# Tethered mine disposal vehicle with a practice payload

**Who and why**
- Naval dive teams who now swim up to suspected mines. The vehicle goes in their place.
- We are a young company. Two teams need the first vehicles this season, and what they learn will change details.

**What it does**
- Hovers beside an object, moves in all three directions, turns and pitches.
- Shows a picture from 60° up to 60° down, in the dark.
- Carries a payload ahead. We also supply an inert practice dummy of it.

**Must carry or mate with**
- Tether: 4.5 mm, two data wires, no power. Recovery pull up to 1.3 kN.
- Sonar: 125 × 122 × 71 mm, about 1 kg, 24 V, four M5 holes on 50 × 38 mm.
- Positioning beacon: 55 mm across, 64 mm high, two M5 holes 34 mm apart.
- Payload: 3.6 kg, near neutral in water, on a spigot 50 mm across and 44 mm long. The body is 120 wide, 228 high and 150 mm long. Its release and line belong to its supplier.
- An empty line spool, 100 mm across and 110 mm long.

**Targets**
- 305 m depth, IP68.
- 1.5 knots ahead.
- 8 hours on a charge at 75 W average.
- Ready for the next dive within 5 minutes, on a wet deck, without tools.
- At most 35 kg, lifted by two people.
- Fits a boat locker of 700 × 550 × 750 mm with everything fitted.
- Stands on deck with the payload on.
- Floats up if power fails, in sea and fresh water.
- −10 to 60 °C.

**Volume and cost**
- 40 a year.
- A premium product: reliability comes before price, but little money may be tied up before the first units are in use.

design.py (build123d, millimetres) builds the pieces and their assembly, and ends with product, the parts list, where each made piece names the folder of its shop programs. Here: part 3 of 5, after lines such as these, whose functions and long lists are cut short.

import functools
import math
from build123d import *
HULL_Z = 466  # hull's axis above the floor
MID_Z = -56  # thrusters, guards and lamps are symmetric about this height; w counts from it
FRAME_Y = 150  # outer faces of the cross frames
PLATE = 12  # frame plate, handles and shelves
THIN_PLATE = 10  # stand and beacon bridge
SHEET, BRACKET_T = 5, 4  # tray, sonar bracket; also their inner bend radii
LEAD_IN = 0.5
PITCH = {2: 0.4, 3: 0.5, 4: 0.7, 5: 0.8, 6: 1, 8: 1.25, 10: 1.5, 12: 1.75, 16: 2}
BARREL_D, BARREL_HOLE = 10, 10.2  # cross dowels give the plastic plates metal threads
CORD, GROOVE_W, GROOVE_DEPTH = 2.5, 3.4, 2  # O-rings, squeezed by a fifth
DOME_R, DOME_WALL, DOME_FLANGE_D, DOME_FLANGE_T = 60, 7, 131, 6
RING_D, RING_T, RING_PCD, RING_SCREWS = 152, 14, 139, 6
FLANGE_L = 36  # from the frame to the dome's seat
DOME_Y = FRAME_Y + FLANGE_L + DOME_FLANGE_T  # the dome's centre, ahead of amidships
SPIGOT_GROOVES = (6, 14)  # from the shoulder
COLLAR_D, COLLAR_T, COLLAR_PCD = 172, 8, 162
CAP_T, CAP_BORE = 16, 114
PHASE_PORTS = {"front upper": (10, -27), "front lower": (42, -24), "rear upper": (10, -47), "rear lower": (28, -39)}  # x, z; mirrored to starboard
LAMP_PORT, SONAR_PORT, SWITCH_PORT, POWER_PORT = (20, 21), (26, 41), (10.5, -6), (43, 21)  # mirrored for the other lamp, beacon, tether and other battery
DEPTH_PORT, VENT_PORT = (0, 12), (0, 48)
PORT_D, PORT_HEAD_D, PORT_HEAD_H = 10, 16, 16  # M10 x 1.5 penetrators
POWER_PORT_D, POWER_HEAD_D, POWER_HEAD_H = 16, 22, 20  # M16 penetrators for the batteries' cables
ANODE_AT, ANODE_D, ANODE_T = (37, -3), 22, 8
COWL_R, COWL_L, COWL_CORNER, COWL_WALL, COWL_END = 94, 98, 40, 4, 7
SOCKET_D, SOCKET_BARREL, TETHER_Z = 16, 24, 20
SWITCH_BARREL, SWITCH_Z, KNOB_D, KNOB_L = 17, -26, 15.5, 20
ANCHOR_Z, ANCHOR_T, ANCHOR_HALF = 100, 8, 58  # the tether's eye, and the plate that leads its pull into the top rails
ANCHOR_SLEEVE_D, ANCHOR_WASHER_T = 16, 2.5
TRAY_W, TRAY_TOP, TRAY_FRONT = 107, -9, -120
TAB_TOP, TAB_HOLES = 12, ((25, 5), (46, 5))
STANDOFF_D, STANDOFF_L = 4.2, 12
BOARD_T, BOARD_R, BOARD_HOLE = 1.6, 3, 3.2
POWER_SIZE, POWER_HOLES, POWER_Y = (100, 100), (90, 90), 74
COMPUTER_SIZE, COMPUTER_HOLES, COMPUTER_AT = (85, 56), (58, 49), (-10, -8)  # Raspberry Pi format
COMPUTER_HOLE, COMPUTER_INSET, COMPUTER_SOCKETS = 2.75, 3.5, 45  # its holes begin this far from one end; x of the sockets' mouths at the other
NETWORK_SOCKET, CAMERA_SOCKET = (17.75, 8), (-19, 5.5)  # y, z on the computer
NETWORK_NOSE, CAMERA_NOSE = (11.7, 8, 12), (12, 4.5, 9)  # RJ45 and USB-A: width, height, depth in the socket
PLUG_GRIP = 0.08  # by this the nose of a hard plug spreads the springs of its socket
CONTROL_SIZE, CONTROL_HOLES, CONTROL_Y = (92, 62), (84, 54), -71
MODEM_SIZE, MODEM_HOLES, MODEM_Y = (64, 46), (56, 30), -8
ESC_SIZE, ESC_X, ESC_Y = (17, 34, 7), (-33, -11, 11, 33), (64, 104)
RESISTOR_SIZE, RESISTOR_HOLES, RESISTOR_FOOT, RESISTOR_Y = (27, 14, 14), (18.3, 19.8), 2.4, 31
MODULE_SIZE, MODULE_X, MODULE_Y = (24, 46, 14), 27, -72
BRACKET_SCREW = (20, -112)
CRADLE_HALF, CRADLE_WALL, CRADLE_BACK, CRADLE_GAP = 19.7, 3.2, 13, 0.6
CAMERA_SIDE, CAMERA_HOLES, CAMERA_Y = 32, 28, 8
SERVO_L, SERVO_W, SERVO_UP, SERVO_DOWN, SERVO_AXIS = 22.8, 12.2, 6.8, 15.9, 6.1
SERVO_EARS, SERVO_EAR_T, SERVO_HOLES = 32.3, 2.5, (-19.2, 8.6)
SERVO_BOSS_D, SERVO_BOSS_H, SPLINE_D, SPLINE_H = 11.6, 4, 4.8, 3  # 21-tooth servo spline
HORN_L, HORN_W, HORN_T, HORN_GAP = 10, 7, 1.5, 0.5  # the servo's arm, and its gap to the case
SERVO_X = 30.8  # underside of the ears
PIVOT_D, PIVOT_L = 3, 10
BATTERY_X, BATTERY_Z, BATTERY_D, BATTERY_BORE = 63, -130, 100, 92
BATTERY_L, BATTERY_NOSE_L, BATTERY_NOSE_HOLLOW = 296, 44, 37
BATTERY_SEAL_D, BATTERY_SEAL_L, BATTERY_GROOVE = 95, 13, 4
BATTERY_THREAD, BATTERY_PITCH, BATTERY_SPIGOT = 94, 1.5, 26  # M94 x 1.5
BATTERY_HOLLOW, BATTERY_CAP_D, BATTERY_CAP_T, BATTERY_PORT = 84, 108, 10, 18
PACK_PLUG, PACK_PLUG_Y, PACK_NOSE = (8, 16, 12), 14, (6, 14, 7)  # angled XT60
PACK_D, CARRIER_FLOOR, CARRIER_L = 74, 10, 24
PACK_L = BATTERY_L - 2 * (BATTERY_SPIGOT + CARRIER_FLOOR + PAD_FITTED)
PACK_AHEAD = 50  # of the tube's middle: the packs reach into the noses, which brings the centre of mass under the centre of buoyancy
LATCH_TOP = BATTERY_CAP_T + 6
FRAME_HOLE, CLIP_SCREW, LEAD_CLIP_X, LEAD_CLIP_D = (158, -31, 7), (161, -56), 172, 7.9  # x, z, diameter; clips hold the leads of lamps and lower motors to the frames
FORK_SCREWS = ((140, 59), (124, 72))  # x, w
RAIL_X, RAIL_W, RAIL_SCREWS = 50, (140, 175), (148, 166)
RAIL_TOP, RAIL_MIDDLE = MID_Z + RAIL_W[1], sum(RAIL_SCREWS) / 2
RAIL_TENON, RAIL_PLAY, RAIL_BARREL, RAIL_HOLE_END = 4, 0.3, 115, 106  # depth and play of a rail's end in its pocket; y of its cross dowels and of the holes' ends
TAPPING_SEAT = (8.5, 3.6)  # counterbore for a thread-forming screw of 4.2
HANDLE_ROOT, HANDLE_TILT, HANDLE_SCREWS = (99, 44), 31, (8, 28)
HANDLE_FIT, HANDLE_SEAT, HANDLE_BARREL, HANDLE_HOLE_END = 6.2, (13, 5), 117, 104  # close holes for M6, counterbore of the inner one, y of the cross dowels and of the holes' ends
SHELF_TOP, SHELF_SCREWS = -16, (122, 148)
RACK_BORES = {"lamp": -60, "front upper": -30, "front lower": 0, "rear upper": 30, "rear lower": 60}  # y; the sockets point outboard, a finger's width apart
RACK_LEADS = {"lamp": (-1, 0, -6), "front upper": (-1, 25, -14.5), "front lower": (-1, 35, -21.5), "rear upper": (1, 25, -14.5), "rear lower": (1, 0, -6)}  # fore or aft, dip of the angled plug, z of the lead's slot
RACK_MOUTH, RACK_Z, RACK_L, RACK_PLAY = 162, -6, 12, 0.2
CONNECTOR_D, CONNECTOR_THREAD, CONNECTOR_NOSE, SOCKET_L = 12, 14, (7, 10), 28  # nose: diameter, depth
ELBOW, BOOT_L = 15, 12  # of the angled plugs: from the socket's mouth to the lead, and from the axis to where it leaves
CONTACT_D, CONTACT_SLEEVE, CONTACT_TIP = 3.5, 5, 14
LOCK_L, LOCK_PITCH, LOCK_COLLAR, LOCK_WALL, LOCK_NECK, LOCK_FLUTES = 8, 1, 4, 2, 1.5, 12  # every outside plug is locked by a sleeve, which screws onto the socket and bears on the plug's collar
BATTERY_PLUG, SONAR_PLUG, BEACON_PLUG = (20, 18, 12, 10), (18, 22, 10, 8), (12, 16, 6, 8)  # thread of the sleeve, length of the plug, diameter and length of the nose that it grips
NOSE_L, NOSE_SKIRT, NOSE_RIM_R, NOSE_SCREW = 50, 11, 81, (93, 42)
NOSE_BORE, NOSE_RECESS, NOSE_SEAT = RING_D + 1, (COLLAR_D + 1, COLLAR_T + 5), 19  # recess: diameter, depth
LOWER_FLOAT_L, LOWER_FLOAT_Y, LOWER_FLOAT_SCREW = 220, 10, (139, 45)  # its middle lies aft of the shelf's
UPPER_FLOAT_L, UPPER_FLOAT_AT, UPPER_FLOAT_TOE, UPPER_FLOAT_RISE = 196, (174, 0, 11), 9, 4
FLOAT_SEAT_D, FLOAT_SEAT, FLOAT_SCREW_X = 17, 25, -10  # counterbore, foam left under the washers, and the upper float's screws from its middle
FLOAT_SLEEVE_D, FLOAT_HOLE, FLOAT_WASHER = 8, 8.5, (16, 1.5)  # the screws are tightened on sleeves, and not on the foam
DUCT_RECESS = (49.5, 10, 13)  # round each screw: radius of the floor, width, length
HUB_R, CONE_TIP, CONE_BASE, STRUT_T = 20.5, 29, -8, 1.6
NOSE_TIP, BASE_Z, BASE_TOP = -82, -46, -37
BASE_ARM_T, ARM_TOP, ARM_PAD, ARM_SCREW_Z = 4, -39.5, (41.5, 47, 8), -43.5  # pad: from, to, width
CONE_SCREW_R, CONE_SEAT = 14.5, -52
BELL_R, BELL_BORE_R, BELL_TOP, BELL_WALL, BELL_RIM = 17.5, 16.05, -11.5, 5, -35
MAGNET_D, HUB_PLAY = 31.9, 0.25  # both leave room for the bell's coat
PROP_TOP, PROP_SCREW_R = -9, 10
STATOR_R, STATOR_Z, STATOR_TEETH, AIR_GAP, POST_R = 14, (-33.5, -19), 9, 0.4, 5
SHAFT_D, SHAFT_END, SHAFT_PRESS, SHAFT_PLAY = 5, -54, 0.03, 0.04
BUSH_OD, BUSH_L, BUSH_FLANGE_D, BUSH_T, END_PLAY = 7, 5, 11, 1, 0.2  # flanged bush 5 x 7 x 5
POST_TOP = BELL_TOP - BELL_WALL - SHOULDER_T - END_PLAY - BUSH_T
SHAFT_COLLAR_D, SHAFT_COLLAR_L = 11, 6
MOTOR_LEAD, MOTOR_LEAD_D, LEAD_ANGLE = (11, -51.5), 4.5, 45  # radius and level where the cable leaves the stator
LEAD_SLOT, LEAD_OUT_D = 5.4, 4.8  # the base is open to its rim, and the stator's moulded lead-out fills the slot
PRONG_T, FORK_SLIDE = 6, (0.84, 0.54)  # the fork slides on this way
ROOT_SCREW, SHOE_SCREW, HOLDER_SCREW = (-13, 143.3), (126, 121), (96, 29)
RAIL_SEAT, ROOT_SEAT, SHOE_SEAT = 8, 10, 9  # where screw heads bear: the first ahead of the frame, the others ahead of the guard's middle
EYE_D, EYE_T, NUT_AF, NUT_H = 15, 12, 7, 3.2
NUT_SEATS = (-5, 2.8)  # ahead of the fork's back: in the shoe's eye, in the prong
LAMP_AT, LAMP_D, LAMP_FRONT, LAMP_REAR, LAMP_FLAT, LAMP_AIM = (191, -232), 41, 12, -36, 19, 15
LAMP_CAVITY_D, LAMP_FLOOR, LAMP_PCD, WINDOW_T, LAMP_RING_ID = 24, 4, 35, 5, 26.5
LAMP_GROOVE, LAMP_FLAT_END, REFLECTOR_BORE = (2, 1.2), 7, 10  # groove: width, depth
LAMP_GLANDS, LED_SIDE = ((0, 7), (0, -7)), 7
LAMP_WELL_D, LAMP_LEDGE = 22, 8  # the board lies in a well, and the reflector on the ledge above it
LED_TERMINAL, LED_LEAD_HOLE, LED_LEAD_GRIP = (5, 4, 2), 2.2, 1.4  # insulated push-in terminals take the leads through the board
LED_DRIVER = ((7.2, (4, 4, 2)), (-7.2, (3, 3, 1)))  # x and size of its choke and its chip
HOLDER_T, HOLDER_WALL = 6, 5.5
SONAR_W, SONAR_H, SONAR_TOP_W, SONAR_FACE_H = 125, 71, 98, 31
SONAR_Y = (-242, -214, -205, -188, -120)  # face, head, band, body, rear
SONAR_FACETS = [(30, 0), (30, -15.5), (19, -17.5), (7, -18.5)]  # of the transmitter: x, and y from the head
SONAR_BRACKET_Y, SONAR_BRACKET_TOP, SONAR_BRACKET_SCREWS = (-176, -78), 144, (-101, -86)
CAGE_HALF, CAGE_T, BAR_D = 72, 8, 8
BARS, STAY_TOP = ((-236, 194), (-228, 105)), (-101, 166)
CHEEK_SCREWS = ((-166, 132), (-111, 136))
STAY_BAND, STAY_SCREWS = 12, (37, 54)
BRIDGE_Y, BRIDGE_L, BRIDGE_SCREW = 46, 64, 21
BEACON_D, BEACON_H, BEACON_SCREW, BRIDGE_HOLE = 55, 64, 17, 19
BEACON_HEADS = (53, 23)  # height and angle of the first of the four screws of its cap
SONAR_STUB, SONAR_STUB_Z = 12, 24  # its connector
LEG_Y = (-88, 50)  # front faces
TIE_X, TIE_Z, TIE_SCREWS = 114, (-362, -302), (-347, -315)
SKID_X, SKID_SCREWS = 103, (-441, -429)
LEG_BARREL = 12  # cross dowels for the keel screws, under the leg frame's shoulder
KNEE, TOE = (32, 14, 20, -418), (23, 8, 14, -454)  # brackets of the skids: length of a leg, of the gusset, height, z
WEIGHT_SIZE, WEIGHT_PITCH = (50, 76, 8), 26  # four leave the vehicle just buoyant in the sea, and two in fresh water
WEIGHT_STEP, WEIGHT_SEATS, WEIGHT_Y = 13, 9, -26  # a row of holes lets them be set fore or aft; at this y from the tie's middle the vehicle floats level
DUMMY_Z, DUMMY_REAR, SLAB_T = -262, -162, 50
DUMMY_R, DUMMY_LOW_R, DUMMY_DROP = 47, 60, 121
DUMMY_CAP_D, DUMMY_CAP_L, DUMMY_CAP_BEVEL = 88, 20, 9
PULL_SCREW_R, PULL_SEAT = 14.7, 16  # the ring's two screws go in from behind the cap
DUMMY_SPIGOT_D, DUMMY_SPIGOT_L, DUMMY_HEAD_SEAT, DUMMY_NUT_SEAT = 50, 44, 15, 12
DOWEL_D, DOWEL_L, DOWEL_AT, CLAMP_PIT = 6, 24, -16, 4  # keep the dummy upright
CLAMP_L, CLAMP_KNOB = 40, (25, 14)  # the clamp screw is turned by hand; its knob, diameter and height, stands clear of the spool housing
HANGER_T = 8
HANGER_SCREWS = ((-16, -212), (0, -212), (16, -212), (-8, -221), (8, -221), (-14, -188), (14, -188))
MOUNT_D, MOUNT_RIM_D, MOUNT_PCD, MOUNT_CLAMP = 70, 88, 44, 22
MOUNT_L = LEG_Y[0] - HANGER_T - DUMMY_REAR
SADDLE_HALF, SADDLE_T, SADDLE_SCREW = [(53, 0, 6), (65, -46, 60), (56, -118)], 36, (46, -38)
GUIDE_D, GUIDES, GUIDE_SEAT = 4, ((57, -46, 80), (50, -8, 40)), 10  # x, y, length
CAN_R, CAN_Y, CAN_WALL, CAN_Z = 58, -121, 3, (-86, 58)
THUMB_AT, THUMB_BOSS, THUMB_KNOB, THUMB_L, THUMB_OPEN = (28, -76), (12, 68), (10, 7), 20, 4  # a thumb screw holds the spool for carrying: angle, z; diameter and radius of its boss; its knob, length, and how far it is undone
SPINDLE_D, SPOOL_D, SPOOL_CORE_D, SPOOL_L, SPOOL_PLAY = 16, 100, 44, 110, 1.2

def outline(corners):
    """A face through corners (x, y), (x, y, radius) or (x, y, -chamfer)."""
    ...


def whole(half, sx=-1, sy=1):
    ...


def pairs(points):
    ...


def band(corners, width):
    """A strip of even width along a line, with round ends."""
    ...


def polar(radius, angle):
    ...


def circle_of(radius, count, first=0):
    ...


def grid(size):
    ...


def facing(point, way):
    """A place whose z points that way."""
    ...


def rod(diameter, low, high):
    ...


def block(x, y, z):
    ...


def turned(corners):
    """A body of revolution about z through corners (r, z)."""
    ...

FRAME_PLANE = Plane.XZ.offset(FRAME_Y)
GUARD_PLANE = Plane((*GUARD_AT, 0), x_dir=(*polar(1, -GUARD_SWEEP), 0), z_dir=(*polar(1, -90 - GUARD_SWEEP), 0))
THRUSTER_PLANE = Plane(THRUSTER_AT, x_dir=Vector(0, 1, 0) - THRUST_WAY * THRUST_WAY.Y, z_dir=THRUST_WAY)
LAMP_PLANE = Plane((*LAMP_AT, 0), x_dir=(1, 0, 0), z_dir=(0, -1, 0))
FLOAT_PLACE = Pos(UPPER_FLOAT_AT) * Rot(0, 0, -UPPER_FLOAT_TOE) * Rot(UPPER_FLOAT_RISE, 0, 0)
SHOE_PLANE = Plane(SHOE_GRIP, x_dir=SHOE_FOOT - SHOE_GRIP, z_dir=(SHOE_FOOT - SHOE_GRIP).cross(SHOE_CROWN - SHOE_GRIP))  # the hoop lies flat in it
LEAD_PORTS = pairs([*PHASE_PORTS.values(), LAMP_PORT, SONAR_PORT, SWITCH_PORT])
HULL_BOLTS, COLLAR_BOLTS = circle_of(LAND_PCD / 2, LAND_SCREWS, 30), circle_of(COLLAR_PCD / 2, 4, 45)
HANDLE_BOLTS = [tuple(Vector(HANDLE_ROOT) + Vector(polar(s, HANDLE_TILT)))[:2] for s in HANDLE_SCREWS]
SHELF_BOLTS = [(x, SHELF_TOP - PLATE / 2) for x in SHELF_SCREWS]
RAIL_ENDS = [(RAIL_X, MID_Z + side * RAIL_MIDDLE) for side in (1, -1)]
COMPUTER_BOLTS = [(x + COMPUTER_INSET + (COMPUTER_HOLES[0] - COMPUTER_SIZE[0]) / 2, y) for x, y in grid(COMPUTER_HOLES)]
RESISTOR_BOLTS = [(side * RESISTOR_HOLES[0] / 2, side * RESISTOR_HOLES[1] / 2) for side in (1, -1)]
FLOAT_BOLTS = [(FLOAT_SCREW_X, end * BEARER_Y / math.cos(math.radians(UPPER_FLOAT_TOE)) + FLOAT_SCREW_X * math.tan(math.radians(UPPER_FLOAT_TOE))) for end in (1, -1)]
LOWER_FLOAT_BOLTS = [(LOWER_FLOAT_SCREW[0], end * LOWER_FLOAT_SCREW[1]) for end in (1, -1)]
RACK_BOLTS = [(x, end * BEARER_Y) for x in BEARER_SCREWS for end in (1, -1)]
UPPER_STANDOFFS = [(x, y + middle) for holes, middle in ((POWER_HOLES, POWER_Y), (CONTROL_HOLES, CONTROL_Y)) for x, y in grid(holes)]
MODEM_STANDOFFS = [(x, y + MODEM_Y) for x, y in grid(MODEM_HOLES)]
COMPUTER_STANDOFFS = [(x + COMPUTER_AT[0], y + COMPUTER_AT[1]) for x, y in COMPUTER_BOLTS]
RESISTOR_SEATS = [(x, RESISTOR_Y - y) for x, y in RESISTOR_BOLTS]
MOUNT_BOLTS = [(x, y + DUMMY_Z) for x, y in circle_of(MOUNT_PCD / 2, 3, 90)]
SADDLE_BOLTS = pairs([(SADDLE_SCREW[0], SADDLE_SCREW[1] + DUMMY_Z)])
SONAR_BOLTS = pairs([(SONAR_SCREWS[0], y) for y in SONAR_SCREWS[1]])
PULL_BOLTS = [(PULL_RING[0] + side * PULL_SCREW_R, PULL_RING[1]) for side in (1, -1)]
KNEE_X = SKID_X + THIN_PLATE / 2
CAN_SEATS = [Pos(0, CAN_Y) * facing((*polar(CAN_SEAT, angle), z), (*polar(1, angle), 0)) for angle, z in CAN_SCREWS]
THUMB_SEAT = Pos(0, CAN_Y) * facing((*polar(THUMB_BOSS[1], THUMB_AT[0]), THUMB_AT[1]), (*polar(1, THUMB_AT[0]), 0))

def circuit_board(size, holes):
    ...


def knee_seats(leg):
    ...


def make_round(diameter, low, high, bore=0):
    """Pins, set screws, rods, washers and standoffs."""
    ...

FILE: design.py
def make_stator():
    low, high = STATOR_Z
    with BuildPart() as stator:
        with BuildSketch(Plane.XY.offset(low)):
            Circle(STATOR_R)
            Circle(POST_R, mode=Mode.SUBTRACT)
            with PolarLocations(STATOR_R - 2, STATOR_TEETH, 180 / STATOR_TEETH):
                Rectangle(8, 1.6, mode=Mode.SUBTRACT)
        extrude(amount=high - low)
        with Locations((MOTOR_LEAD[0], 0)):  # potted lead-out
            add(rod(LEAD_OUT_D, MOTOR_LEAD[1] - 2.5, low + 1))
        add(block((MOTOR_LEAD[0], HUB_R - 0.3), (-LEAD_OUT_D / 2, LEAD_OUT_D / 2), (BASE_Z + 0.2, ARM_TOP)))
    return stator.part


def make_magnet_ring():
    return make_round(MAGNET_D, *STATOR_Z, 2 * (STATOR_R + AIR_GAP))


def make_port_fitting(size, length, head, height, bore):
    """Penetrators, plugs and sensors that screw into a port; the head bears on its own O-ring."""
    with BuildPart() as fitting:
        add(turned([(0, -length), (size / 2, -length, -LEAD_IN), (size / 2, 0), (head / 2, 0), (head / 2, height, -1.5), (0, height)]))
        with Locations(*pairs([(head / 2, 0, height)])):
            Box(2, head, height, mode=Mode.SUBTRACT)
        if bore:
            Hole(bore / 2)
    return fitting.part


def make_vent_plug():
    with BuildPart() as plug:
        add(make_port_fitting(PORT_D, CAP_T - 1, PORT_HEAD_D, PORT_HEAD_H, 0))
        with BuildSketch(Plane.XY.offset(PORT_HEAD_H)):
            RegularPolygon(2.5, 6, major_radius=False)
        extrude(amount=-5, mode=Mode.SUBTRACT)
    return plug.part


def make_battery_connector():
    with BuildPart() as connector:
        add(make_port_fitting(POWER_PORT_D, BATTERY_CAP_T, POWER_HEAD_D, BATTERY_CAP_T, 0))
        add(plug_nose(BATTERY_PLUG, BATTERY_CAP_T + LOCK_L))
    return connector.part


def plug_nose(plug, level):
    """The threaded shell of a unit's connector, which ends at that level, and the nose beyond it."""
    thread, _, nose, length = plug
    return turned([(0, level - LOCK_L), (thread / 2, level - LOCK_L), (thread / 2, level, -LEAD_IN), (nose / 2, level), (nose / 2, level + length, -LEAD_IN), (0, level + length)])


def plug_collar(thread):
    """Corners of the collar that the sleeve bears on, going toward the lead."""
    return [(thread / 2 - 0.3, 0), (thread / 2 - 0.3, LOCK_COLLAR), (thread / 2 - LOCK_NECK, LOCK_COLLAR)]


def make_lock_sleeve(thread, tail):
    """Captive on its plug; z = 0 is where plug and socket meet."""
    mouth, outer, lip = LEAD_IN - LOCK_L, thread / 2 + LOCK_WALL, thread / 2 - LOCK_NECK + 0.2
    with BuildPart() as sleeve:
        add(turned([(thread / 2, mouth, -0.3), (outer, mouth, -0.3), (outer, tail, -1), (lip, tail), (lip, LOCK_COLLAR), (thread / 2, LOCK_COLLAR)]))
        with PolarLocations(outer + 0.4, LOCK_FLUTES):
            add(rod(2, mouth + 2, tail), mode=Mode.SUBTRACT)
    return sleeve.part

def make_cable_plug(thread, length, nose, depth):
    """Moulded on its lead; its rubber grips the nose of the unit's connector."""
    body = thread / 2 - LOCK_NECK
    with BuildPart() as plug:
        add(turned([(nose / 2 - 0.1, 0, -LEAD_IN), *plug_collar(thread), (body, length - 6), (body - 2, length), (0, length), (0, depth + 0.5), (nose / 2 - 0.1, depth + 0.5)]))
    return plug.part


def make_angled_plug(nose, grip):
    """Goes in along -x; its lead leaves upward."""
    (width, height, depth), (across, reach, rise) = nose, grip
    with BuildPart() as plug:
        add(block((0, reach), (-across / 2, across / 2), (-height / 2 - 1.5, rise)))
        fillet(plug.edges().group_by(Axis.X)[-1], 2)
        add(block((-depth, 0), (-width / 2, width / 2), (-(height + PLUG_GRIP) / 2, (height + PLUG_GRIP) / 2)))
    return plug.part


def make_pack_plug():
    with BuildPart() as plug:
        add(make_module(PACK_PLUG))
        with BuildSketch():
            RectangleRounded(PACK_NOSE[0] + PLUG_GRIP, PACK_NOSE[1] + PLUG_GRIP, 2)
        extrude(amount=-PACK_NOSE[2])
    return plug.part


def make_cell_pack():
    with BuildPart() as pack:
        add(rod(PACK_D, -PACK_L / 2, PACK_L / 2))
        with Locations((0, PACK_PLUG_Y, -PACK_L / 2)):
            add(make_module(PACK_NOSE), mode=Mode.SUBTRACT)
    return pack.part


def cowl_barrel(length):
    """Goes through the cowl from inside, and takes a nut outside."""
    return turned([(0, -length), (SOCKET_D / 2, -length, -LEAD_IN), (SOCKET_D / 2, 0), (12, 0), (12, 4, -1), (7, 4), (7, 9, -1), (0, 9)])


def make_tether_socket():
    """The plug's sleeve screws onto the end of the barrel."""
    with BuildPart() as socket:
        add(cowl_barrel(SOCKET_BARREL))
        add(rod(10, -SOCKET_BARREL, 8 - SOCKET_BARREL), mode=Mode.SUBTRACT)
    return socket.part


def make_main_switch():
    with BuildPart() as switch:
        add(cowl_barrel(SWITCH_BARREL))
        add(rod(6.1, -SWITCH_BARREL, -6) + rod(8.1, -8.1, -5.9), mode=Mode.SUBTRACT)
    return switch.part


def make_switch_knob():
    end = -SWITCH_BARREL - KNOB_L
    with BuildPart() as knob:
        add(turned([(0, end), (KNOB_D / 2, end, -1), (KNOB_D / 2, -SWITCH_BARREL - 0.1), (3, -SWITCH_BARREL - 0.1), (3, -8), (4, -8), (4, -6), (0, -6)]))
        with Locations(*pairs([(KNOB_D / 2, 0, end)])):  # flats for finger and thumb
            Box(8, KNOB_D, 2 * KNOB_L - 8, mode=Mode.SUBTRACT)
    return knob.part


def make_socket():
    (nose, depth), shell, neck = CONNECTOR_NOSE, CONNECTOR_THREAD / 2, -LOCK_L - 1
    tail = neck - RACK_L - RACK_PLAY
    with BuildPart() as socket:
        add(turned([(0, -depth), (nose / 2, -depth), (nose / 2, 0), (shell, 0, -LEAD_IN), (shell, neck), (CONNECTOR_D / 2, neck), (CONNECTOR_D / 2, tail), (shell, tail), (shell, tail - 2), (nose / 2, -SOCKET_L), (0, -SOCKET_L)]))
        Hole(CONTACT_SLEEVE / 2)
    return socket.part


def make_socket_contact():
    with BuildPart() as contact:
        add(rod(CONTACT_SLEEVE, -SOCKET_L, -CONNECTOR_NOSE[1]))
        add(rod(CONTACT_D, -CONTACT_TIP - 1, 0), mode=Mode.SUBTRACT)
    return contact.part


def make_plug_contact():
    with BuildPart() as contact:
        add(rod(CONTACT_D, -CONTACT_TIP, ELBOW + CONTACT_D / 2))
        add(facing((0, 0, ELBOW), (1, 0, 0)) * rod(CONTACT_D - 0.5, 0, BOOT_L))
    return contact.part


def make_plug():
    """Angled: its lead leaves along x."""
    nose, tip, body = CONNECTOR_NOSE[0] / 2 + 0.1, 1 - CONNECTOR_NOSE[1], CONNECTOR_THREAD / 2 - LOCK_NECK
    with BuildPart() as plug:
        add(turned([(0, tip), (nose, tip, -LEAD_IN), (nose, 0), *plug_collar(CONNECTOR_THREAD), (body, ELBOW + body, 3), (0, ELBOW + body)]))
        add(facing((0, 0, ELBOW), (1, 0, 0)) * turned([(0, 0), (body - 1, 0), (nose, BOOT_L), (0, BOOT_L)]))
        add(make_plug_contact(), mode=Mode.SUBTRACT)
    return plug.part


def make_servo_case():
    middle = SERVO_AXIS - SERVO_L / 2
    with BuildPart() as case:
        add(block((SERVO_AXIS - SERVO_L, SERVO_AXIS), (-SERVO_W / 2, SERVO_W / 2), (-SERVO_DOWN, SERVO_UP)))
        with BuildSketch():
            with Locations((middle, 0)):
                RectangleRounded(SERVO_EARS, SERVO_W, 1)
            with Locations(*[(x, 0) for x in SERVO_HOLES]):
                Circle(1.15, mode=Mode.SUBTRACT)
        extrude(amount=SERVO_EAR_T)
        add(rod(SERVO_BOSS_D, SERVO_UP, SERVO_UP + SERVO_BOSS_H))
        with Locations((0, 0, SERVO_UP + SERVO_BOSS_H)):
            Hole(SPLINE_D / 2 + 0.05, 2)
    return case.part


def make_servo_output():
    top = SERVO_UP + SERVO_BOSS_H + SPLINE_H
    with BuildPart() as output:
        add(rod(SPLINE_D, top - SPLINE_H - 2, top))
        with Locations((0, 0, top)):
            Hole(1, 4.6)
    return output.part


def make_servo_horn():  # the spline's teeth are left plain
    with BuildPart() as horn:
        extrude(band([(-HORN_L, 0), (0, 0)], HORN_W), HORN_T, dir=(0, 0, 1))
        Hole(SPLINE_D / 2)
    return horn.part


def make_camera():
    """Looks along z; the board's back lies on z = 0."""
    with BuildPart() as camera:
        with BuildSketch():
            RectangleRounded(CAMERA_SIDE, CAMERA_SIDE, 2)
            with Locations(*grid((CAMERA_HOLES, CAMERA_HOLES))):
                Circle(1.2, mode=Mode.SUBTRACT)
        extrude(amount=BOARD_T)
        add(block((-8.5, 8.5), (-8.5, 8.5), (BOARD_T, 8)))
        add(turned([(0, 8), (7, 8), (7, 20), (10, 22), (10, 28), (8, 28), (7, 26.5), (0, 27.5)]))
    return camera.part


def make_computer():
    with BuildPart() as computer:
        with BuildSketch():
            RectangleRounded(*COMPUTER_SIZE, BOARD_R)
            with Locations(*COMPUTER_BOLTS):
                Circle(COMPUTER_HOLE / 2, mode=Mode.SUBTRACT)
        extrude(amount=BOARD_T)
        add(block((-23, -3), (-6, 14), (BOARD_T, 10)))  # processor with its sink
        add(block((-35, 15), (22, 27), (BOARD_T, 10)))  # pin header
        for y, width, length, height in ((NETWORK_SOCKET[0], 16, 21, 15), (-1, 14, 17, 17), (CAMERA_SOCKET[0], 14, 17, 17)):
            add(block((COMPUTER_SOCKETS - length, COMPUTER_SOCKETS), (y - width / 2, y + width / 2), (BOARD_T, height)))
        for (y, z), (width, height, depth) in ((NETWORK_SOCKET, NETWORK_NOSE), (CAMERA_SOCKET, CAMERA_NOSE)):
            add(block((COMPUTER_SOCKETS - depth, COMPUTER_SOCKETS), (y - width / 2, y + width / 2), (z - height / 2, z + height / 2)), mode=Mode.SUBTRACT)
    return computer.part


def make_brake_resistor():
    length, width, height = RESISTOR_SIZE
    with BuildPart() as resistor:
        with BuildSketch(Plane.YZ):
            add(outline(whole([(width / 2, 0), (width / 2, height, 4)])))
        extrude(amount=length / 2, both=True)
        with BuildSketch():
            with Locations(*RESISTOR_BOLTS):
                RectangleRounded(length - RESISTOR_HOLES[0], 8, 1)
                Circle(BOARD_HOLE / 2, mode=Mode.SUBTRACT)
        extrude(amount=RESISTOR_FOOT)
        add(facing((0, 0, height / 2), (1, 0, 0)) * rod(2.4, -length / 2 - 8, length / 2 + 8))
    return resistor.part


def make_modem():
    with BuildPart() as modem:
        add(circuit_board(MODEM_SIZE, MODEM_HOLES))
        add(block((-20, 20), (-14, 10), (BOARD_T, 8)))
        add(block((-8, 8), (14, 23), (BOARD_T, 12)))
    return modem.part


def make_module(size):
    """A potted module that lies on z = 0."""
    with BuildPart() as module:
        with BuildSketch():
            RectangleRounded(*size[:2], 2)
        extrude(amount=size[2])
    return module.part


def make_led_board():
    top = LAMP_FLOOR + BOARD_T
    with BuildPart() as board:
        add(rod(LAMP_WELL_D - 0.4, LAMP_FLOOR, top))
        for at, size in [*[(p, LED_TERMINAL) for p in LAMP_GLANDS], *[((x, 0), size) for x, size in LED_DRIVER]]:
            with Locations((*at, top)):
                Box(*size, align=(Align.CENTER, Align.CENTER, Align.MIN))
        with Locations(*LAMP_GLANDS):
            add(rod(LED_LEAD_HOLE, LAMP_FLOOR, top + LED_LEAD_GRIP), mode=Mode.SUBTRACT)
    return board.part


def make_led():
    with BuildPart() as led:
        with BuildSketch(Plane.XY.offset(LAMP_FLOOR + BOARD_T)):
            RectangleRounded(LED_SIDE, LED_SIDE, 0.6)
        extrude(amount=3)
    return led.part


def sonar_section(y0, y1):
    """A length of the sonar's body, which stands on z = 0."""
    return Solid.extrude(Plane.XZ.offset(-y0) * outline(whole([(SONAR_W / 2 + 3, 0, 13), (SONAR_W / 2, 28, 40), (SONAR_TOP_W / 2 + 2, SONAR_H, 14)])), (0, y1 - y0, 0))


def sonar_face(grow=0):
    return outline(whole([(SONAR_W / 2 - 1 + grow, -grow, 13 + grow), (SONAR_W / 2 - 1 + grow, SONAR_FACE_H + grow, 13 + grow)]))


def make_sonar_head():
    face, head, band_y = SONAR_Y[:3]
    with BuildPart() as front:
        add(sonar_section(head, band_y))
        fillet(front.edges().group_by(Axis.Y)[0], 3)
        extrude(Plane.XZ.offset(-face - 1) * sonar_face(), head - face + 3, dir=(0, 1, 0))
        for low, high, half, reach, edge in ((SONAR_FACE_H, SONAR_H - 13, 38, 17, 0), (SONAR_H - 13, SONAR_H - 3, 42, 21, 4.5)):  # transmitter and its hood
            brow = Solid.extrude(Pos(0, head, low) * outline(whole([(half, 8), (half, 8 - reach, 5), (14, -reach, 40)])), (0, 0, high - low))
            add(brow.fillet(edge, brow.edges().group_by(Axis.Z)[-1].sort_by(Axis.Y)[:-1]) if edge else brow)
        extrude(Pos(0, head, SONAR_FACE_H + 3) * outline(whole(SONAR_FACETS)), SONAR_H - SONAR_FACE_H - 19, dir=(0, 0, 1))
    return front.part


def make_sonar_bezel():
    with BuildPart() as bezel:
        extrude(Plane.XZ.offset(-SONAR_Y[0]) * sonar_face(-1.5), 1, dir=(0, 1, 0))
        add(block((-55, 55), (SONAR_Y[0], SONAR_Y[0] + 1), (12, 22)), mode=Mode.SUBTRACT)
    return bezel.part


def make_sonar_band():
    with BuildPart() as ring:
        add(sonar_section(*SONAR_Y[2:4]))
    return ring.part


def make_sonar_body():
    with BuildPart() as body:
        add(sonar_section(*SONAR_Y[3:]))
        fillet(body.edges().group_by(Axis.Y)[-1], 4)
        with Locations(facing((0, SONAR_Y[4], SONAR_STUB_Z), (0, 1, 0))):
            add(rod(SONAR_PLUG[0] + 2, 0, SONAR_STUB - LOCK_L) + plug_nose(SONAR_PLUG, SONAR_STUB))
        with Locations(*[facing((*p, 0), (0, 0, -1)) for p in SONAR_BOLTS]):
            Hole(2.5, 12)
    return body.part


def make_beacon():
    with BuildPart() as beacon:
        add(turned([(0, 0), (BEACON_D / 2, 0, -1), (BEACON_D / 2, 44), (BEACON_D / 2 - 2, 45), (BEACON_D / 2, 46), (BEACON_D / 2, BEACON_H, 8), (0, BEACON_H)]))
        add(facing((0, 0, 0), (0, 0, -1)) * plug_nose(BEACON_PLUG, LOCK_L))
        with PolarLocations(0, 4, BEACON_HEADS[1]):
            add(facing((BEACON_D / 2, 0, BEACON_HEADS[0]), (1, 0, 0)) * turned([(0, -1), (2.5, -1), (2.5, 1.2, 0.8), (1, 1.2), (1, 0.3), (0, 0.3)]))
        with Locations(*[facing((x, 0, 0), (0, 0, -1)) for x in (BEACON_SCREW, -BEACON_SCREW)]):
            Hole(2.5, 12)
    return beacon.part


# ---- Where the copies stand
HULL, CENTRE = Pos(0, 0, HULL_Z), Pos(0, 0, HULL_Z + MID_Z)
ABOUT_FACE = Rot(0, 0, 180)
FORE, AFT = HULL * FRAME_PLANE.location, HULL * ABOUT_FACE * FRAME_PLANE.location
ENDS, SIDES = (FORE, AFT), (1, -1)
HALF_TURNS = (Rot(0, 0, 0), Rot(0, 180, 0), ABOUT_FACE, Rot(180, 0, 0))
STATIONS = ("front port upper", "front starboard lower", "rear starboard upper", "rear port lower", "front port lower", "front starboard upper", "rear starboard lower", "rear port upper")
UP, DOWN, FLIP = (0, 0, 1), (0, 0, -1), Rot(180, 0, 0)


def eight(plane):
    """The four right-hand stations of a plane, then the four left-hand ones."""
    low = lambda v: (v.X, v.Y, -v.Z)
    return [CENTRE * turn * hand.location for hand in (plane, Plane(low(plane.origin), x_dir=low(plane.x_dir), z_dir=low(plane.z_dir))) for turn in HALF_TURNS]


def handed(homes, points, way=UP):
    """Places in each of eight stations; y changes sign in the left-hand ones."""
    return [home * facing((x, y if k < 4 else -y, z), way) for k, home in enumerate(homes) for x, y, z in points]


def on(homes, points, z=0, way=UP):
    return [home * facing((*p, z), way) for home in homes for p in points]


def athwart(x, y=0, z=0):
    """For a plate that is drawn in side view."""
    return HULL * Plane.YZ.offset(x).location * Pos(y, z)


THRUSTERS, SEATS, GUARDS, SHOES = eight(THRUSTER_PLANE), eight(FRAME_PLANE), eight(GUARD_PLANE), eight(SHOE_PLANE)
BASES = [at * Rot(0, 0, 0 if k < 4 else -2 * LEAD_ANGLE) for k, at in enumerate(THRUSTERS)]
STATORS = [at * Rot(0, 0, LEAD_ANGLE) for at in BASES]
ROTORS = [at * Rot(0, 0, angle) for at, angle in zip(THRUSTERS, (0, -45, 0, 60, 0, 60, 0, 0))]
SHAFT_COLLAR_Z = BASE_Z - BUSH_T - 0.1 - SHAFT_COLLAR_L / 2
LAMPS = [CENTRE * turn * LAMP_PLANE.location for turn in HALF_TURNS[:2]]
BATTERIES = [HULL * Pos(side * BATTERY_X, FRAME_Y - BATTERY_L / 2, BATTERY_Z) * Plane.XZ.location for side in SIDES]
BATTERY_ENDS = [at * turn * Pos(0, 0, BATTERY_L / 2) for at in BATTERIES for turn in HALF_TURNS[:2]]
CARRIERS = [at * Pos(0, 0, -BATTERY_SPIGOT) * FLIP for at in BATTERY_ENDS]
PACKS = [at * Pos(0, 0, PACK_AHEAD) for at in BATTERIES]
LATCH, ANCHOR = AFT * Pos(0, BATTERY_Z), AFT * Pos(0, ANCHOR_Z, -PLATE - ANCHOR_T) * FLIP
CAMERA = HULL * Pos(0, -DOME_Y, 0)
CAMERA_BOARD = CAMERA * Pos(0, CAMERA_Y + BOARD_T, 0) * Plane.XZ.location
SERVO = CAMERA * Plane((SERVO_X, 0, 0), x_dir=(0, -1, 0), z_dir=(-1, 0, 0)).location
DECK, UNDER_DECK = TRAY_TOP - SHEET + STANDOFF_L, TRAY_TOP - STANDOFF_L
BOARDS = [HULL * Pos(*p, DECK) for p in ((0, POWER_Y), COMPUTER_AT, (0, CONTROL_Y))] + [HULL * Pos(0, MODEM_Y, UNDER_DECK) * FLIP]
UNDER_TRAY = lambda x, y: HULL * Pos(x, y, TRAY_TOP - SHEET) * FLIP
FLANKS = [HULL, HULL * ABOUT_FACE]
LOWER_FLOATS = [at * Pos(0, side * LOWER_FLOAT_Y, SHELF_TOP - PLATE) * FLIP for at, side in zip(FLANKS, SIDES)]
UPPER_FLOATS = [HULL * FLOAT_PLACE, HULL * Pos(-UPPER_FLOAT_AT[0], *UPPER_FLOAT_AT[1:]) * Rot(0, 0, UPPER_FLOAT_TOE) * Rot(UPPER_FLOAT_RISE, 0, 0)]
BEARER_TOPS = [at * Pos(side * x, y) for at, side in zip(UPPER_FLOATS, SIDES) for x, y in FLOAT_BOLTS]
FLOAT_FEET = on(LOWER_FLOATS, LOWER_FLOAT_BOLTS) + BEARER_TOPS
HANDLES = [at * Plane((HANDLE_ROOT[0], 0, HANDLE_ROOT[1]), x_dir=(0, -1, 0), z_dir=(-math.sin(math.radians(HANDLE_TILT)), 0, math.cos(math.radians(HANDLE_TILT)))).location for at in FLANKS]
HANDLE_SEATS = on(ENDS, pairs(HANDLE_BOLTS[:1]), -HANDLE_SEAT[1]) + on(ENDS, pairs(HANDLE_BOLTS[1:]))
RACK_PLACE = lambda name, side=1: HULL * Plane((side * RACK_MOUTH, RACK_BORES[name], RACK_Z), x_dir=(0, *polar(RACK_LEADS[name][0], -RACK_LEADS[name][0] * RACK_LEADS[name][1])), z_dir=(side, 0, 0)).location
CONNECTORS, LAMP_CONNECTORS = [RACK_PLACE(name, side) for side in SIDES for name in PHASE_PORTS], [RACK_PLACE("lamp", side) for side in SIDES]
CLIPS = [end * Pos(side * CLIP_SCREW[0], CLIP_SCREW[1], -PLATE) * turn for end in ENDS for side, turn in zip(SIDES, (FLIP, HALF_TURNS[1]))]
SONAR, BRIDGE = HULL * Pos(0, 0, RAIL_TOP + BRACKET_T), HULL * Pos(0, BRIDGE_Y, RAIL_TOP)
BATTERY_PLUGS = on(BATTERY_ENDS[1::2], [(0, BATTERY_PORT)], 2 * BATTERY_CAP_T + LOCK_L)
SONAR_MOUTH = facing((0, SONAR_Y[4] + SONAR_STUB, SONAR_STUB_Z), (0, 1, 0))
BEACON_MOUTH = Pos(0, 0, -LOCK_L) * FLIP
CAGE_FACE = CAGE_HALF + CAGE_T
LEGS = [HULL * Plane.XZ.offset(-y).location for y in LEG_Y]
TIES = [HULL * Plane((side * TIE_X, (sum(LEG_Y) + THIN_PLATE) / 2, sum(TIE_Z) / 2), x_dir=(0, side, 0), z_dir=(side, 0, 0)).location for side in SIDES]
WEIGHTS = [at * Pos(side * WEIGHT_Y, 0) for at, side in zip(TIES, SIDES)]
KNEES, TOES = ([HULL * Pos(side * KNEE_X, LEG_Y[0], z) * turn for side, turn in zip(SIDES, (FLIP, ABOUT_FACE))] for *_, z in (KNEE, TOE))
MOUNT = LEGS[0] * Pos(0, DUMMY_Z, HANGER_T)
DUMMY = MOUNT * Pos(0, 0, MOUNT_L)
DUMMY_FACE = DUMMY * Pos(0, 0, 3 * SLAB_T)
SPINDLE_END = MOUNT * Pos(0, CAN_Y, CAN_Z[0] + 8)
TETHER_SOCKET, MAIN_SWITCH = (AFT * Pos(0, z, COWL_L - COWL_END) * FLIP for z in (TETHER_Z, SWITCH_Z))


def outboard(x, points):
    return [HULL * facing((side * x, y, z), (side, 0, 0)) for side in SIDES for y, z in points]


PLACES = {
    "Cross frame": [FORE],
    "Rear frame": [AFT],
    "Top rail": [athwart(side * RAIL_X, 0, MID_Z) for side in SIDES],
    "Keel rail": [athwart(side * RAIL_X, 0, MID_Z) * FLIP for side in SIDES],
    "Handle": HANDLES,
    "Shelf": [at * Pos(0, 0, SHELF_TOP) for at in FLANKS],
    "Rail screw": handed(SEATS, [(RAIL_X, w, RAIL_SEAT) for w in RAIL_SCREWS]),
    "Rail dowel": [at * Pos(RAIL_X, w if k < 4 else -w, RAIL_BARREL - FRAME_Y) * Rot(0, 90, 0) for k, at in enumerate(SEATS) for w in RAIL_SCREWS],
    "Frame screw": on(ENDS, pairs(RAIL_ENDS + SHELF_BOLTS), -TAPPING_SEAT[1]),
    "Handle washer": HANDLE_SEATS,
    "Handle screw": [at * Pos(0, 0, 1.6) for at in HANDLE_SEATS],
    "Handle dowel": on(HANDLES, pairs([(HANDLE_BARREL, s) for s in HANDLE_SCREWS])),
    "Insert": on(ENDS, pairs([NOSE_SCREW])) + BEARER_TOPS + on([FORE], COLLAR_BOLTS) + [MOUNT * THUMB_SEAT],
    "Lead clip": CLIPS,
    "Clip screw": on(ENDS, pairs([CLIP_SCREW])),
    "Clip nut": [at * Pos(0, 0, 2.5) for at in CLIPS],
    "Hull O-ring": [end * Pos(0, 0, -z - GROOVE_W / 2) for end in ENDS for z in SPIGOT_GROOVES],
    "Flange screw": on([FORE], COLLAR_BOLTS, COLLAR_T),
    "Hull screw": on(ENDS, HULL_BOLTS, COLLAR_T),
    "Ring screw": on([FORE], circle_of(RING_PCD / 2, RING_SCREWS), FLANGE_L + RING_T),
    "Nose washer": on([FORE], pairs([NOSE_SCREW]), NOSE_SEAT),
    "Nose screw": on([FORE], pairs([NOSE_SCREW]), NOSE_SEAT + 0.8),
    "Cowl screw": on([AFT], pairs([NOSE_SCREW]), 8),
    "Penetrator": on([AFT], LEAD_PORTS, CAP_T),
    "Power penetrator": on([AFT], pairs([POWER_PORT]), CAP_T),
    "Tray screw": on([AFT], pairs(TAB_HOLES), -SHEET, DOWN),
    "Standoff": on([HULL], UPPER_STANDOFFS, TRAY_TOP - SHEET) + on([HULL], MODEM_STANDOFFS, TRAY_TOP, DOWN),
    "Computer standoff": on([HULL], COMPUTER_STANDOFFS, TRAY_TOP - SHEET),
    "Board screw": (on([HULL], UPPER_STANDOFFS, DECK + BOARD_T) + on([HULL], MODEM_STANDOFFS, UNDER_DECK - BOARD_T, DOWN) + on([HULL], pairs([BRACKET_SCREW]), TRAY_TOP + 3)
                    + on([HULL], RESISTOR_SEATS, TRAY_TOP - SHEET - RESISTOR_FOOT, DOWN)),
    "Computer screw": on([HULL], COMPUTER_STANDOFFS, DECK + BOARD_T),
    "Motor controller": [UNDER_TRAY(x, y) for y in ESC_Y for x in ESC_X],
    "Servo screw": on([SERVO], [(x, 0) for x in SERVO_HOLES], 0, DOWN),
    "Camera screw": on([CAMERA_BOARD], grid((CAMERA_HOLES, CAMERA_HOLES)), BOARD_T),
    "Battery tube": BATTERIES,
    "Battery nose": BATTERY_ENDS[0::2],
    "Battery cap": BATTERY_ENDS[1::2],
    "Battery O-ring": [at * Pos(0, 0, -BATTERY_GROOVE - GROOVE_W / 2) for at in BATTERY_ENDS],
    "Cell carrier": CARRIERS[1::2],
    "Nose carrier": CARRIERS[0::2],
    "Pack pad": [at * Pos(0, 0, CARRIER_FLOOR - end * PACK_AHEAD) for at, end in zip(CARRIERS, 2 * SIDES)],
    "Cell pack": PACKS,
    "Pack plug": on(PACKS, [(0, PACK_PLUG_Y)], -PACK_L / 2, DOWN),
    "Battery connector": on(BATTERY_ENDS[1::2], [(0, BATTERY_PORT)], BATTERY_CAP_T),
    "Battery plug": BATTERY_PLUGS,
    "Battery plug sleeve": BATTERY_PLUGS,
    "Relief valve": on(BATTERY_ENDS[1::2], [(0, -BATTERY_PORT)], BATTERY_CAP_T),
    "Lower float": LOWER_FLOATS,
    "Rack screw": on(FLANKS, RACK_BOLTS, SHELF_TOP - PLATE + TAPPING_SEAT[1], DOWN),
    "Float sleeve": FLOAT_FEET,
    "Float washer": [at * Pos(0, 0, FLOAT_SEAT) for at in FLOAT_FEET],
    "Lower float screw": [at * Pos(0, 0, FLOAT_SEAT + FLOAT_WASHER[1]) for at in FLOAT_FEET[:4]],
    "Upper float screw": [at * Pos(0, 0, FLOAT_SEAT + FLOAT_WASHER[1]) for at in FLOAT_FEET[4:]],
    "Lead socket": CONNECTORS,
    "Socket contact": CONNECTORS,
    "Lead plug": CONNECTORS,
    "Plug contact": CONNECTORS,
    "Lead plug sleeve": CONNECTORS,
    "Lamp socket": LAMP_CONNECTORS,
    "Lamp socket contact": LAMP_CONNECTORS,
    "Lamp plug": LAMP_CONNECTORS,
    "Lamp plug contact": LAMP_CONNECTORS,
    "Lamp plug sleeve": LAMP_CONNECTORS,
    "Right duct": THRUSTERS[:4],
    "Left duct": THRUSTERS[4:],
    "Thruster base": BASES,
    "Thruster nose": STATORS,
    "Motor stator": STATORS,
    "Motor magnet ring": THRUSTERS,
    "Rotor bell": ROTORS,
    "Rotor shaft": THRUSTERS,
    "Shaft clip": [at * Pos(0, 0, BELL_TOP) for at in THRUSTERS],
    "Shaft bush": [at * place for at in THRUSTERS for place in (Pos(0, 0, POST_TOP), Pos(0, 0, BASE_Z) * FLIP)],
    "Shaft collar": [at * Pos(0, 0, SHAFT_COLLAR_Z) for at in STATORS],
    "Collar set screw": [at * facing(((SHAFT_PLAY - SHAFT_D) / 2 - 3, 0, SHAFT_COLLAR_Z), (-1, 0, 0)) for at in STATORS],
    "Right propeller": ROTORS[:4],
    "Left propeller": ROTORS[4:],
    "Propeller screw, thread lock": on(ROTORS, pairs([(PROP_SCREW_R, 0)]), PROP_TOP),
    "Cone screw": on(STATORS, [(0, side * CONE_SCREW_R) for side in SIDES], CONE_SEAT, DOWN),
    "Duct screw": [at * facing((*polar(DUCT_RECESS[0], a), ARM_SCREW_Z), (*polar(1, a), 0)) for at in THRUSTERS for a in (90, 180, 270)],
    "Fork screw, thread lock": handed(SEATS, [(*FORK_SCREWS[1], PRONG_T)]),
    "Hoop screw, thread lock": handed(SEATS, [(*FORK_SCREWS[0], PRONG_T)]),
    "Fork nut": [at * Pos(x, w if k < 4 else -w, -PLATE - PRONG_T + seat - NUT_H) for k, at in enumerate(SEATS) for (x, w), seat in zip(FORK_SCREWS, NUT_SEATS)],
    "Guard": GUARDS[:4],
    "Right root": SEATS[:4],
    "Left root": SEATS[4:],
    "Right shoe": SHOES[:4],
    "Left shoe": SHOES[4:],
    "Root screw": handed(GUARDS, [(*ROOT_SCREW, ROOT_SEAT)]),
    "Shoe screw": handed(GUARDS, [(*SHOE_SCREW, SHOE_SEAT)]),
    "Lamp holder": LAMPS,
    "Lamp housing": LAMPS,
    "LED board": LAMPS,
    "LED": LAMPS,
    "Reflector": LAMPS,
    "Lamp O-ring": [at * Pos(0, 0, LAMP_FRONT - LAMP_GROOVE[1] / 2) for at in LAMPS],
    "Lamp window": [at * Pos(0, 0, LAMP_FRONT) for at in LAMPS],
    "Window screw": on(LAMPS, circle_of(LAMP_PCD / 2, 4, 45), LAMP_FRONT + WINDOW_T),
    "Lamp penetrator": on(LAMPS, LAMP_GLANDS, LAMP_REAR, DOWN),
    "Lamp wave washer": [at * facing((LAMP_FLAT + HOLDER_WALL, 0, 0), (1, 0, 0)) for at in LAMPS],
    "Lamp pivot screw": [at * facing((LAMP_FLAT + HOLDER_WALL + 0.5, 0, 0), (1, 0, 0)) for at in LAMPS],
    "Holder screw": on(GUARDS[:2], [(HOLDER_SCREW[0], side * HOLDER_SCREW[1]) for side in SIDES], PLATE / 2 + HOLDER_T),
    "Sonar screw": on([HULL], SONAR_BOLTS, RAIL_TOP, DOWN),
    "Bracket screw": on([SONAR], pairs([(RAIL_X, y) for y in SONAR_BRACKET_SCREWS])),
    "Cheek": [athwart(side * (CAGE_HALF + CAGE_T / 2)) for side in SIDES],
    "Stay": [athwart(side * (CAGE_HALF - CAGE_T / 2)) for side in SIDES],
    "Crossbar": [athwart(0, *p) for p in BARS],
    "Cheek screw": outboard(CAGE_FACE, CHEEK_SCREWS),
    "Crossbar screw": outboard(CAGE_FACE, BARS),
    "Stay screw": outboard(CAGE_HALF, [(y, RAIL_TOP + THIN_PLATE / 2) for y in STAY_SCREWS]),
    "Stay top screw": outboard(CAGE_FACE, [STAY_TOP]),
    "Stay nut": [at * Pos(0, 0, -2 * CAGE_T) * FLIP for at in outboard(CAGE_FACE, [STAY_TOP])],
    "Bridge screw": on([BRIDGE], grid((2 * RAIL_X, 2 * BRIDGE_SCREW)), THIN_PLATE),

    "Beacon screw": on([BRIDGE], pairs([(BEACON_SCREW, 0)]), 0, DOWN),
    "Leg frame": LEGS,
    "Stand tie": TIES,
    "Trim weight": [at * turn * Pos(0, 0, THIN_PLATE / 2) for at in WEIGHTS for turn in HALF_TURNS[:2]],
    "Weight screw": on(WEIGHTS, pairs([(WEIGHT_PITCH / 2, 0)]), THIN_PLATE / 2 + WEIGHT_SIZE[2]),
    "Weight nut": on(WEIGHTS, pairs([(WEIGHT_PITCH / 2, 0)]), -THIN_PLATE / 2 - WEIGHT_SIZE[2], DOWN),
    "Skid": [athwart(side * SKID_X, LEG_Y[0]) for side in SIDES],
    "Skid knee": KNEES,
    "Skid toe": TOES,
    "Knee screw": [at * seat for homes, size in ((KNEES, KNEE), (TOES, TOE)) for at in homes for seat in knee_seats(size[0])],
    "Stand screw": on(LEGS[:1], pairs([(TIE_X, z) for z in TIE_SCREWS])) + on(LEGS[1:], pairs([(TIE_X, z) for z in TIE_SCREWS]), -THIN_PLATE, DOWN) + on(LEGS[:1], pairs([(SKID_X, z) for z in SKID_SCREWS]), -THIN_PLATE, DOWN),
    "Keel screw": on([HULL], pairs([(RAIL_X, y + THIN_PLATE / 2) for y in LEG_Y]), MID_Z - RAIL_W[0]),
    "Keel dowel": [at * Pos(x, MID_Z - RAIL_W[1] - LEG_BARREL, -THIN_PLATE / 2) * FLIP * Rot(0, 0, 90) for at in LEGS for x in (RAIL_X, -RAIL_X)],
    "Hanger screw": on(LEGS[:1], HANGER_SCREWS, HANGER_T),
    "Hanger nut": on(LEGS[:1], HANGER_SCREWS, -THIN_PLATE, DOWN),
    "Mount washer": on(LEGS[:1], MOUNT_BOLTS, -THIN_PLATE, DOWN),
    "Mount screw": on(LEGS[:1], MOUNT_BOLTS, -THIN_PLATE - 1, DOWN),
    "Housing screw": on(LEGS[:1], SADDLE_BOLTS, -THIN_PLATE, DOWN),
    "Can screw": [MOUNT * seat for seat in CAN_SEATS],
    "Spool thumb screw": [MOUNT * THUMB_SEAT * Pos(0, 0, THUMB_OPEN)],
    "Guide rod": [MOUNT * Pos(x, y, SADDLE_T - GUIDE_SEAT) for x, y in pairs([GUIDES[0][:2]])],
    "Short guide rod": [MOUNT * Pos(x, y, SADDLE_T - GUIDE_SEAT) for x, y in pairs([GUIDES[1][:2]])],
    "Upper jacket": [HULL],
    "Lower jacket": [HULL],
    "Hull tube": [HULL * Plane.XZ.location],
    "Front flange": [FORE],
    "Dome O-ring": [FORE * Pos(0, 0, FLANGE_L - GROOVE_DEPTH / 2)],
    "Dome": [FORE * Pos(0, 0, FLANGE_L + DOME_FLANGE_T)],
    "Dome ring": [FORE * Pos(0, 0, FLANGE_L)],
    "Nose float": [FORE],
    "Rear cap": [AFT],
    "Vent plug": on([AFT], [VENT_PORT], CAP_T),
    "Anode": on([AFT], [ANODE_AT], CAP_T),
    "Anode screw": on([AFT], [ANODE_AT], CAP_T + ANODE_T),
    "Depth sensor": on([AFT], [DEPTH_PORT], CAP_T),
    "Tail cowl": [AFT],
    "Tether socket": [TETHER_SOCKET],
    "Main switch": [MAIN_SWITCH],
    "Switch knob": [MAIN_SWITCH],
    "Socket nut": on([AFT], [(0, TETHER_Z), (0, SWITCH_Z)], COWL_L),
    "Anchor plate": [AFT * Pos(0, 0, -PLATE - ANCHOR_T)],
    "Anchor sleeve": [AFT * Pos(0, ANCHOR_Z)],
    "Anchor washer": [ANCHOR],
    "Anchor screw": [ANCHOR * Pos(0, 0, 2)],
    "Eye washer": [AFT * Pos(0, ANCHOR_Z)],
    "Tether eye": [AFT * Pos(0, ANCHOR_Z, ANCHOR_WASHER_T)],
    "Tray": [HULL],
    "Power board": BOARDS[:1],
    "Computer": BOARDS[1:2],
    "Network plug": [BOARDS[1] * Pos(COMPUTER_SOCKETS, *NETWORK_SOCKET)],
    "Camera plug": [BOARDS[1] * Pos(COMPUTER_SOCKETS, *CAMERA_SOCKET)],
    "Control board": BOARDS[2:3],
    "Tether modem": BOARDS[3:],
    "Brake resistor": [UNDER_TRAY(0, RESISTOR_Y)],
    "Logic converter": [UNDER_TRAY(MODULE_X, MODULE_Y)],
    "Ethernet switch": [UNDER_TRAY(0, MODULE_Y)],
    "Sonar converter": [UNDER_TRAY(-MODULE_X, MODULE_Y)],
    "Camera bracket": [CAMERA],
    "Camera cradle": [CAMERA],
    "Camera": [CAMERA_BOARD],
    "Tilt servo case": [SERVO],
    "Tilt servo output": [SERVO],
    "Servo horn": [SERVO * Pos(0, 0, SERVO_UP + SERVO_BOSS_H + HORN_GAP)],
    "Spline screw": [SERVO * Pos(0, 0, SERVO_UP + SERVO_BOSS_H + SPLINE_H + 2)],
    "Tilt pin": [CAMERA * facing((-CRADLE_HALF + CRADLE_WALL - PIVOT_L, 0, 0), (1, 0, 0))],
    "Battery latch": [LATCH],
    "Latch post": [LATCH],
    "Latch screw": [LATCH * Pos(0, 0, -PLATE) * FLIP],
    "Latch wave washer": [LATCH * Pos(0, 0, LATCH_TOP)],
    "Latch nut": [LATCH * Pos(0, 0, LATCH_TOP + 0.5)],
    "Port rack": [HULL],
    "Starboard rack": [HULL],
    "Port float": UPPER_FLOATS[:1],
    "Starboard float": UPPER_FLOATS[1:],
    "Sonar bracket": [HULL],
    "Sonar head": [SONAR],
    "Sonar bezel": [SONAR],
    "Sonar band": [SONAR],
    "Sonar body": [SONAR],
    "Sonar plug": [SONAR * SONAR_MOUTH],
    "Sonar plug sleeve": [SONAR * SONAR_MOUTH],
    "Beacon bridge": [BRIDGE],
    "Beacon": [BRIDGE * Pos(0, 0, THIN_PLATE)],
    "Beacon plug": [BRIDGE * Pos(0, 0, THIN_PLATE) * BEACON_MOUTH],
    "Beacon plug sleeve": [BRIDGE * Pos(0, 0, THIN_PLATE) * BEACON_MOUTH],
    "Hanger": LEGS[:1],
    "Mount collar": [MOUNT],
    "Clamp screw": [DUMMY * facing((CLAMP_PIT - DUMMY_SPIGOT_D / 2 - CLAMP_L, 0, -MOUNT_CLAMP), (-1, 0, 0))],
    "Spool housing": [MOUNT],
    "Line spool": [SPINDLE_END * Pos(0, 0, (SPOOL_L + SPOOL_PLAY) / 2)],
    "Spool washer": [SPINDLE_END * FLIP],
    "Spool screw": [SPINDLE_END * FLIP * Pos(0, 0, 1.5)],
    "Dummy spigot": [DUMMY],
    "Dummy rear slab": [DUMMY],
    "Dummy middle slab": [DUMMY * Pos(0, 0, SLAB_T)],
    "Dummy front slab": [DUMMY * Pos(0, 0, 2 * SLAB_T)],
    "Dummy cap": [DUMMY_FACE],
    "Pull ring": [DUMMY_FACE * Pos(0, 0, DUMMY_CAP_L)],
    "Pull ring screw": on([DUMMY_FACE], PULL_BOLTS, PULL_SEAT, DOWN),
    "Dummy tie rod": [DUMMY_FACE * Pos(0, 0, 12)],
    "Dummy tie screw": [DUMMY * Pos(0, -DUMMY_DROP, DUMMY_HEAD_SEAT - 2.5) * FLIP],
    "Dummy washer": [DUMMY * Pos(0, -DUMMY_DROP, DUMMY_HEAD_SEAT) * FLIP, DUMMY_FACE * Pos(0, -DUMMY_DROP, -DUMMY_NUT_SEAT)],
    "Dummy dowel": [DUMMY * Pos(0, DOWEL_AT, -DOWEL_L / 2)],
    "Dummy dome nut": [DUMMY_FACE * Pos(0, -DUMMY_DROP, 2.5 - DUMMY_NUT_SEAT)],
}


def copies(name, shape):
    return [at * shape for at in PLACES[name]]


# ---- What the pieces are
ALUMINIUM, SHEET_ALUMINIUM, STAINLESS = "aluminium 6061-T6", "aluminium 5052-H32", "stainless steel 316"
BLACK, GREY, ORANGE, BLUE = "#26282b plastic", "#464a53 plastic", "#f4581c plastic", "#1490e8 paint"
ANODISED, SPRAYED = "#1c1d1f anodised aluminium", "#2f3234 paint"
MOTOR_NAME = "frameless brushless outrunner motor 2815, stator and magnet ring, epoxy coated, sensorless, 240 KV, 18 V 150 W, 0.3 N m"
SERVO_NAME = "hobby servo micro 13 g, metal gears, 0.18 N m"
LED_NAME = "LED lamp module with dimmable driver, thermal foldback and two through-board terminals, 18 V 15 W, 1500 lm"
SOCKET_NAME, PLUG_NAME = "wet-mate inline socket, 3 poles, 20 A, keyed, shell M14 x 1", "wet-mate angled plug with locking sleeve M14 x 1, 3 poles, 20 A, keyed"
LAMP_SOCKET_NAME, LAMP_PLUG_NAME = "wet-mate inline socket, 2 poles, 5 A, keyed, shell M14 x 1", "wet-mate angled plug with locking sleeve M14 x 1, 2 poles, 5 A, keyed"
BATTERY_PLUG_NAME = "wet-mate power plug with locking sleeve M20 x 1, 2 poles, 40 A, keyed, on cable 2 x 4 mm2"
SONAR_PLUG_NAME, BEACON_PLUG_NAME = "wet-mate cable plug with locking sleeve M18 x 1, 6 poles, 3 A, keyed", "wet-mate cable plug with locking sleeve M12 x 1, 2 poles, 3 A, keyed"
SWITCH_NAME = "subsea rotary main switch M16, potted, rear-mounted, with knob and detent, 30 V 5 A"
SONAR_NAME = "multibeam imaging sonar, 750 kHz and 1.2 MHz, 24 V 25 W, 300 m"


def made(folder, material, finish, threads=None):
    return {"folder": folder, "material": material, "finish": finish, **({"threads": threads} if threads else {})}


def battery_thread(outer, end=0, side=1):
    return [{"male": outer, "d": BATTERY_THREAD, "pitch": BATTERY_PITCH, "from": [0, 0, side * (end - BATTERY_SEAL_L - 2)], "to": [0, 0, side * (end - BATTERY_SPIGOT)]}]


def stainless(code):
    return {"bought": code, "material": STAINLESS, "finish": "stainless steel"}


def unit(name, material, finish, grams, threads=None):
    return {"bought": name, "material": material, "finish": finish, "grams": grams, **({"threads": threads} if threads else {})}


def male(size, length):
    return [{"male": True, "d": size, "pitch": PITCH[size], "from": [0, 0, 0], "to": [0, 0, -length]}]


def female(size, mouths, depth):
    return [{"male": False, "d": size, "pitch": PITCH[size], "from": [x, y, z], "to": [x, y, z + depth]} for x, y, z in mouths]


def lock_thread(outer, size, mouth=Location()):
    """Of a socket's shell, or of the sleeve that screws onto it."""
    return [{"male": outer, "d": size, "pitch": LOCK_PITCH, "from": list(mouth.position), "to": list((mouth * Pos(0, 0, LEAD_IN - LOCK_L)).position)}]


def cross_dowel(size, length, grams):
    thread = {"male": False, "d": size, "pitch": PITCH[size], "from": [-BARREL_D / 2, 0, 0], "to": [BARREL_D / 2, 0, 0]}
    return unit(f"cross dowel barrel nut M{size}, {BARREL_D} x {length}, slotted, A4", STAINLESS, "stainless steel", grams, [thread])


# The "foam" of floats and jackets is rigid closed-cell polyurethane of 288 kg/m3, 1.8 kg in all, primed under its sprayed skin; that of the pack pads is EPDM sponge
# The rotor shaft is pressed into its bell with retaining compound, which shuts the water out of the bare bore.
# Screws and set screws that run in steel are set with medium thread lock; the payload's clamp screw is greased.
# Stainless screws in wetted aluminium go in with isolating paste, which seals the bare thread; the anode's screw goes in dry. All port fittings are of anodised aluminium.
# The lamps' pivot screws bear only on their wave washers: medium thread lock takes the place of the paste, so that each turns with its lamp.
PIECES = {
    "Cross frame": made("cross_frame", "HDPE", BLACK),
    "Rear frame": made("rear_frame", "HDPE", BLACK),
    "Top rail": made("top_rail", "HDPE", BLACK),
    "Keel rail": made("keel_rail", "HDPE", BLACK),
    "Handle": made("handle", "acetal (POM)", BLACK),
    "Shelf": made("shelf", "HDPE", BLACK),
    "Cheek": made("cheek", "HDPE", BLACK),
    "Stay": made("stay", "HDPE", BLACK),
    "Beacon bridge": made("beacon_bridge", "HDPE", BLACK),
    "Leg frame": made("leg_frame", "HDPE", BLACK),
    "Stand tie": made("stand_tie", "HDPE", BLACK),
    "Skid": made("skid", "HDPE", BLACK),
    "Dummy rear slab": made("rear_slab", "HDPE", BLACK),
    "Dummy middle slab": made("middle_slab", "HDPE", BLACK),
    "Dummy front slab": made("front_slab", "HDPE", BLACK),
    "Hull tube": made("hull_tube", ALUMINIUM, ANODISED),
    "Front flange": made("front_flange", ALUMINIUM, ANODISED),
    "Dome ring": made("dome_ring", ALUMINIUM, ANODISED),
    "Rear cap": made("rear_cap", ALUMINIUM, ANODISED),
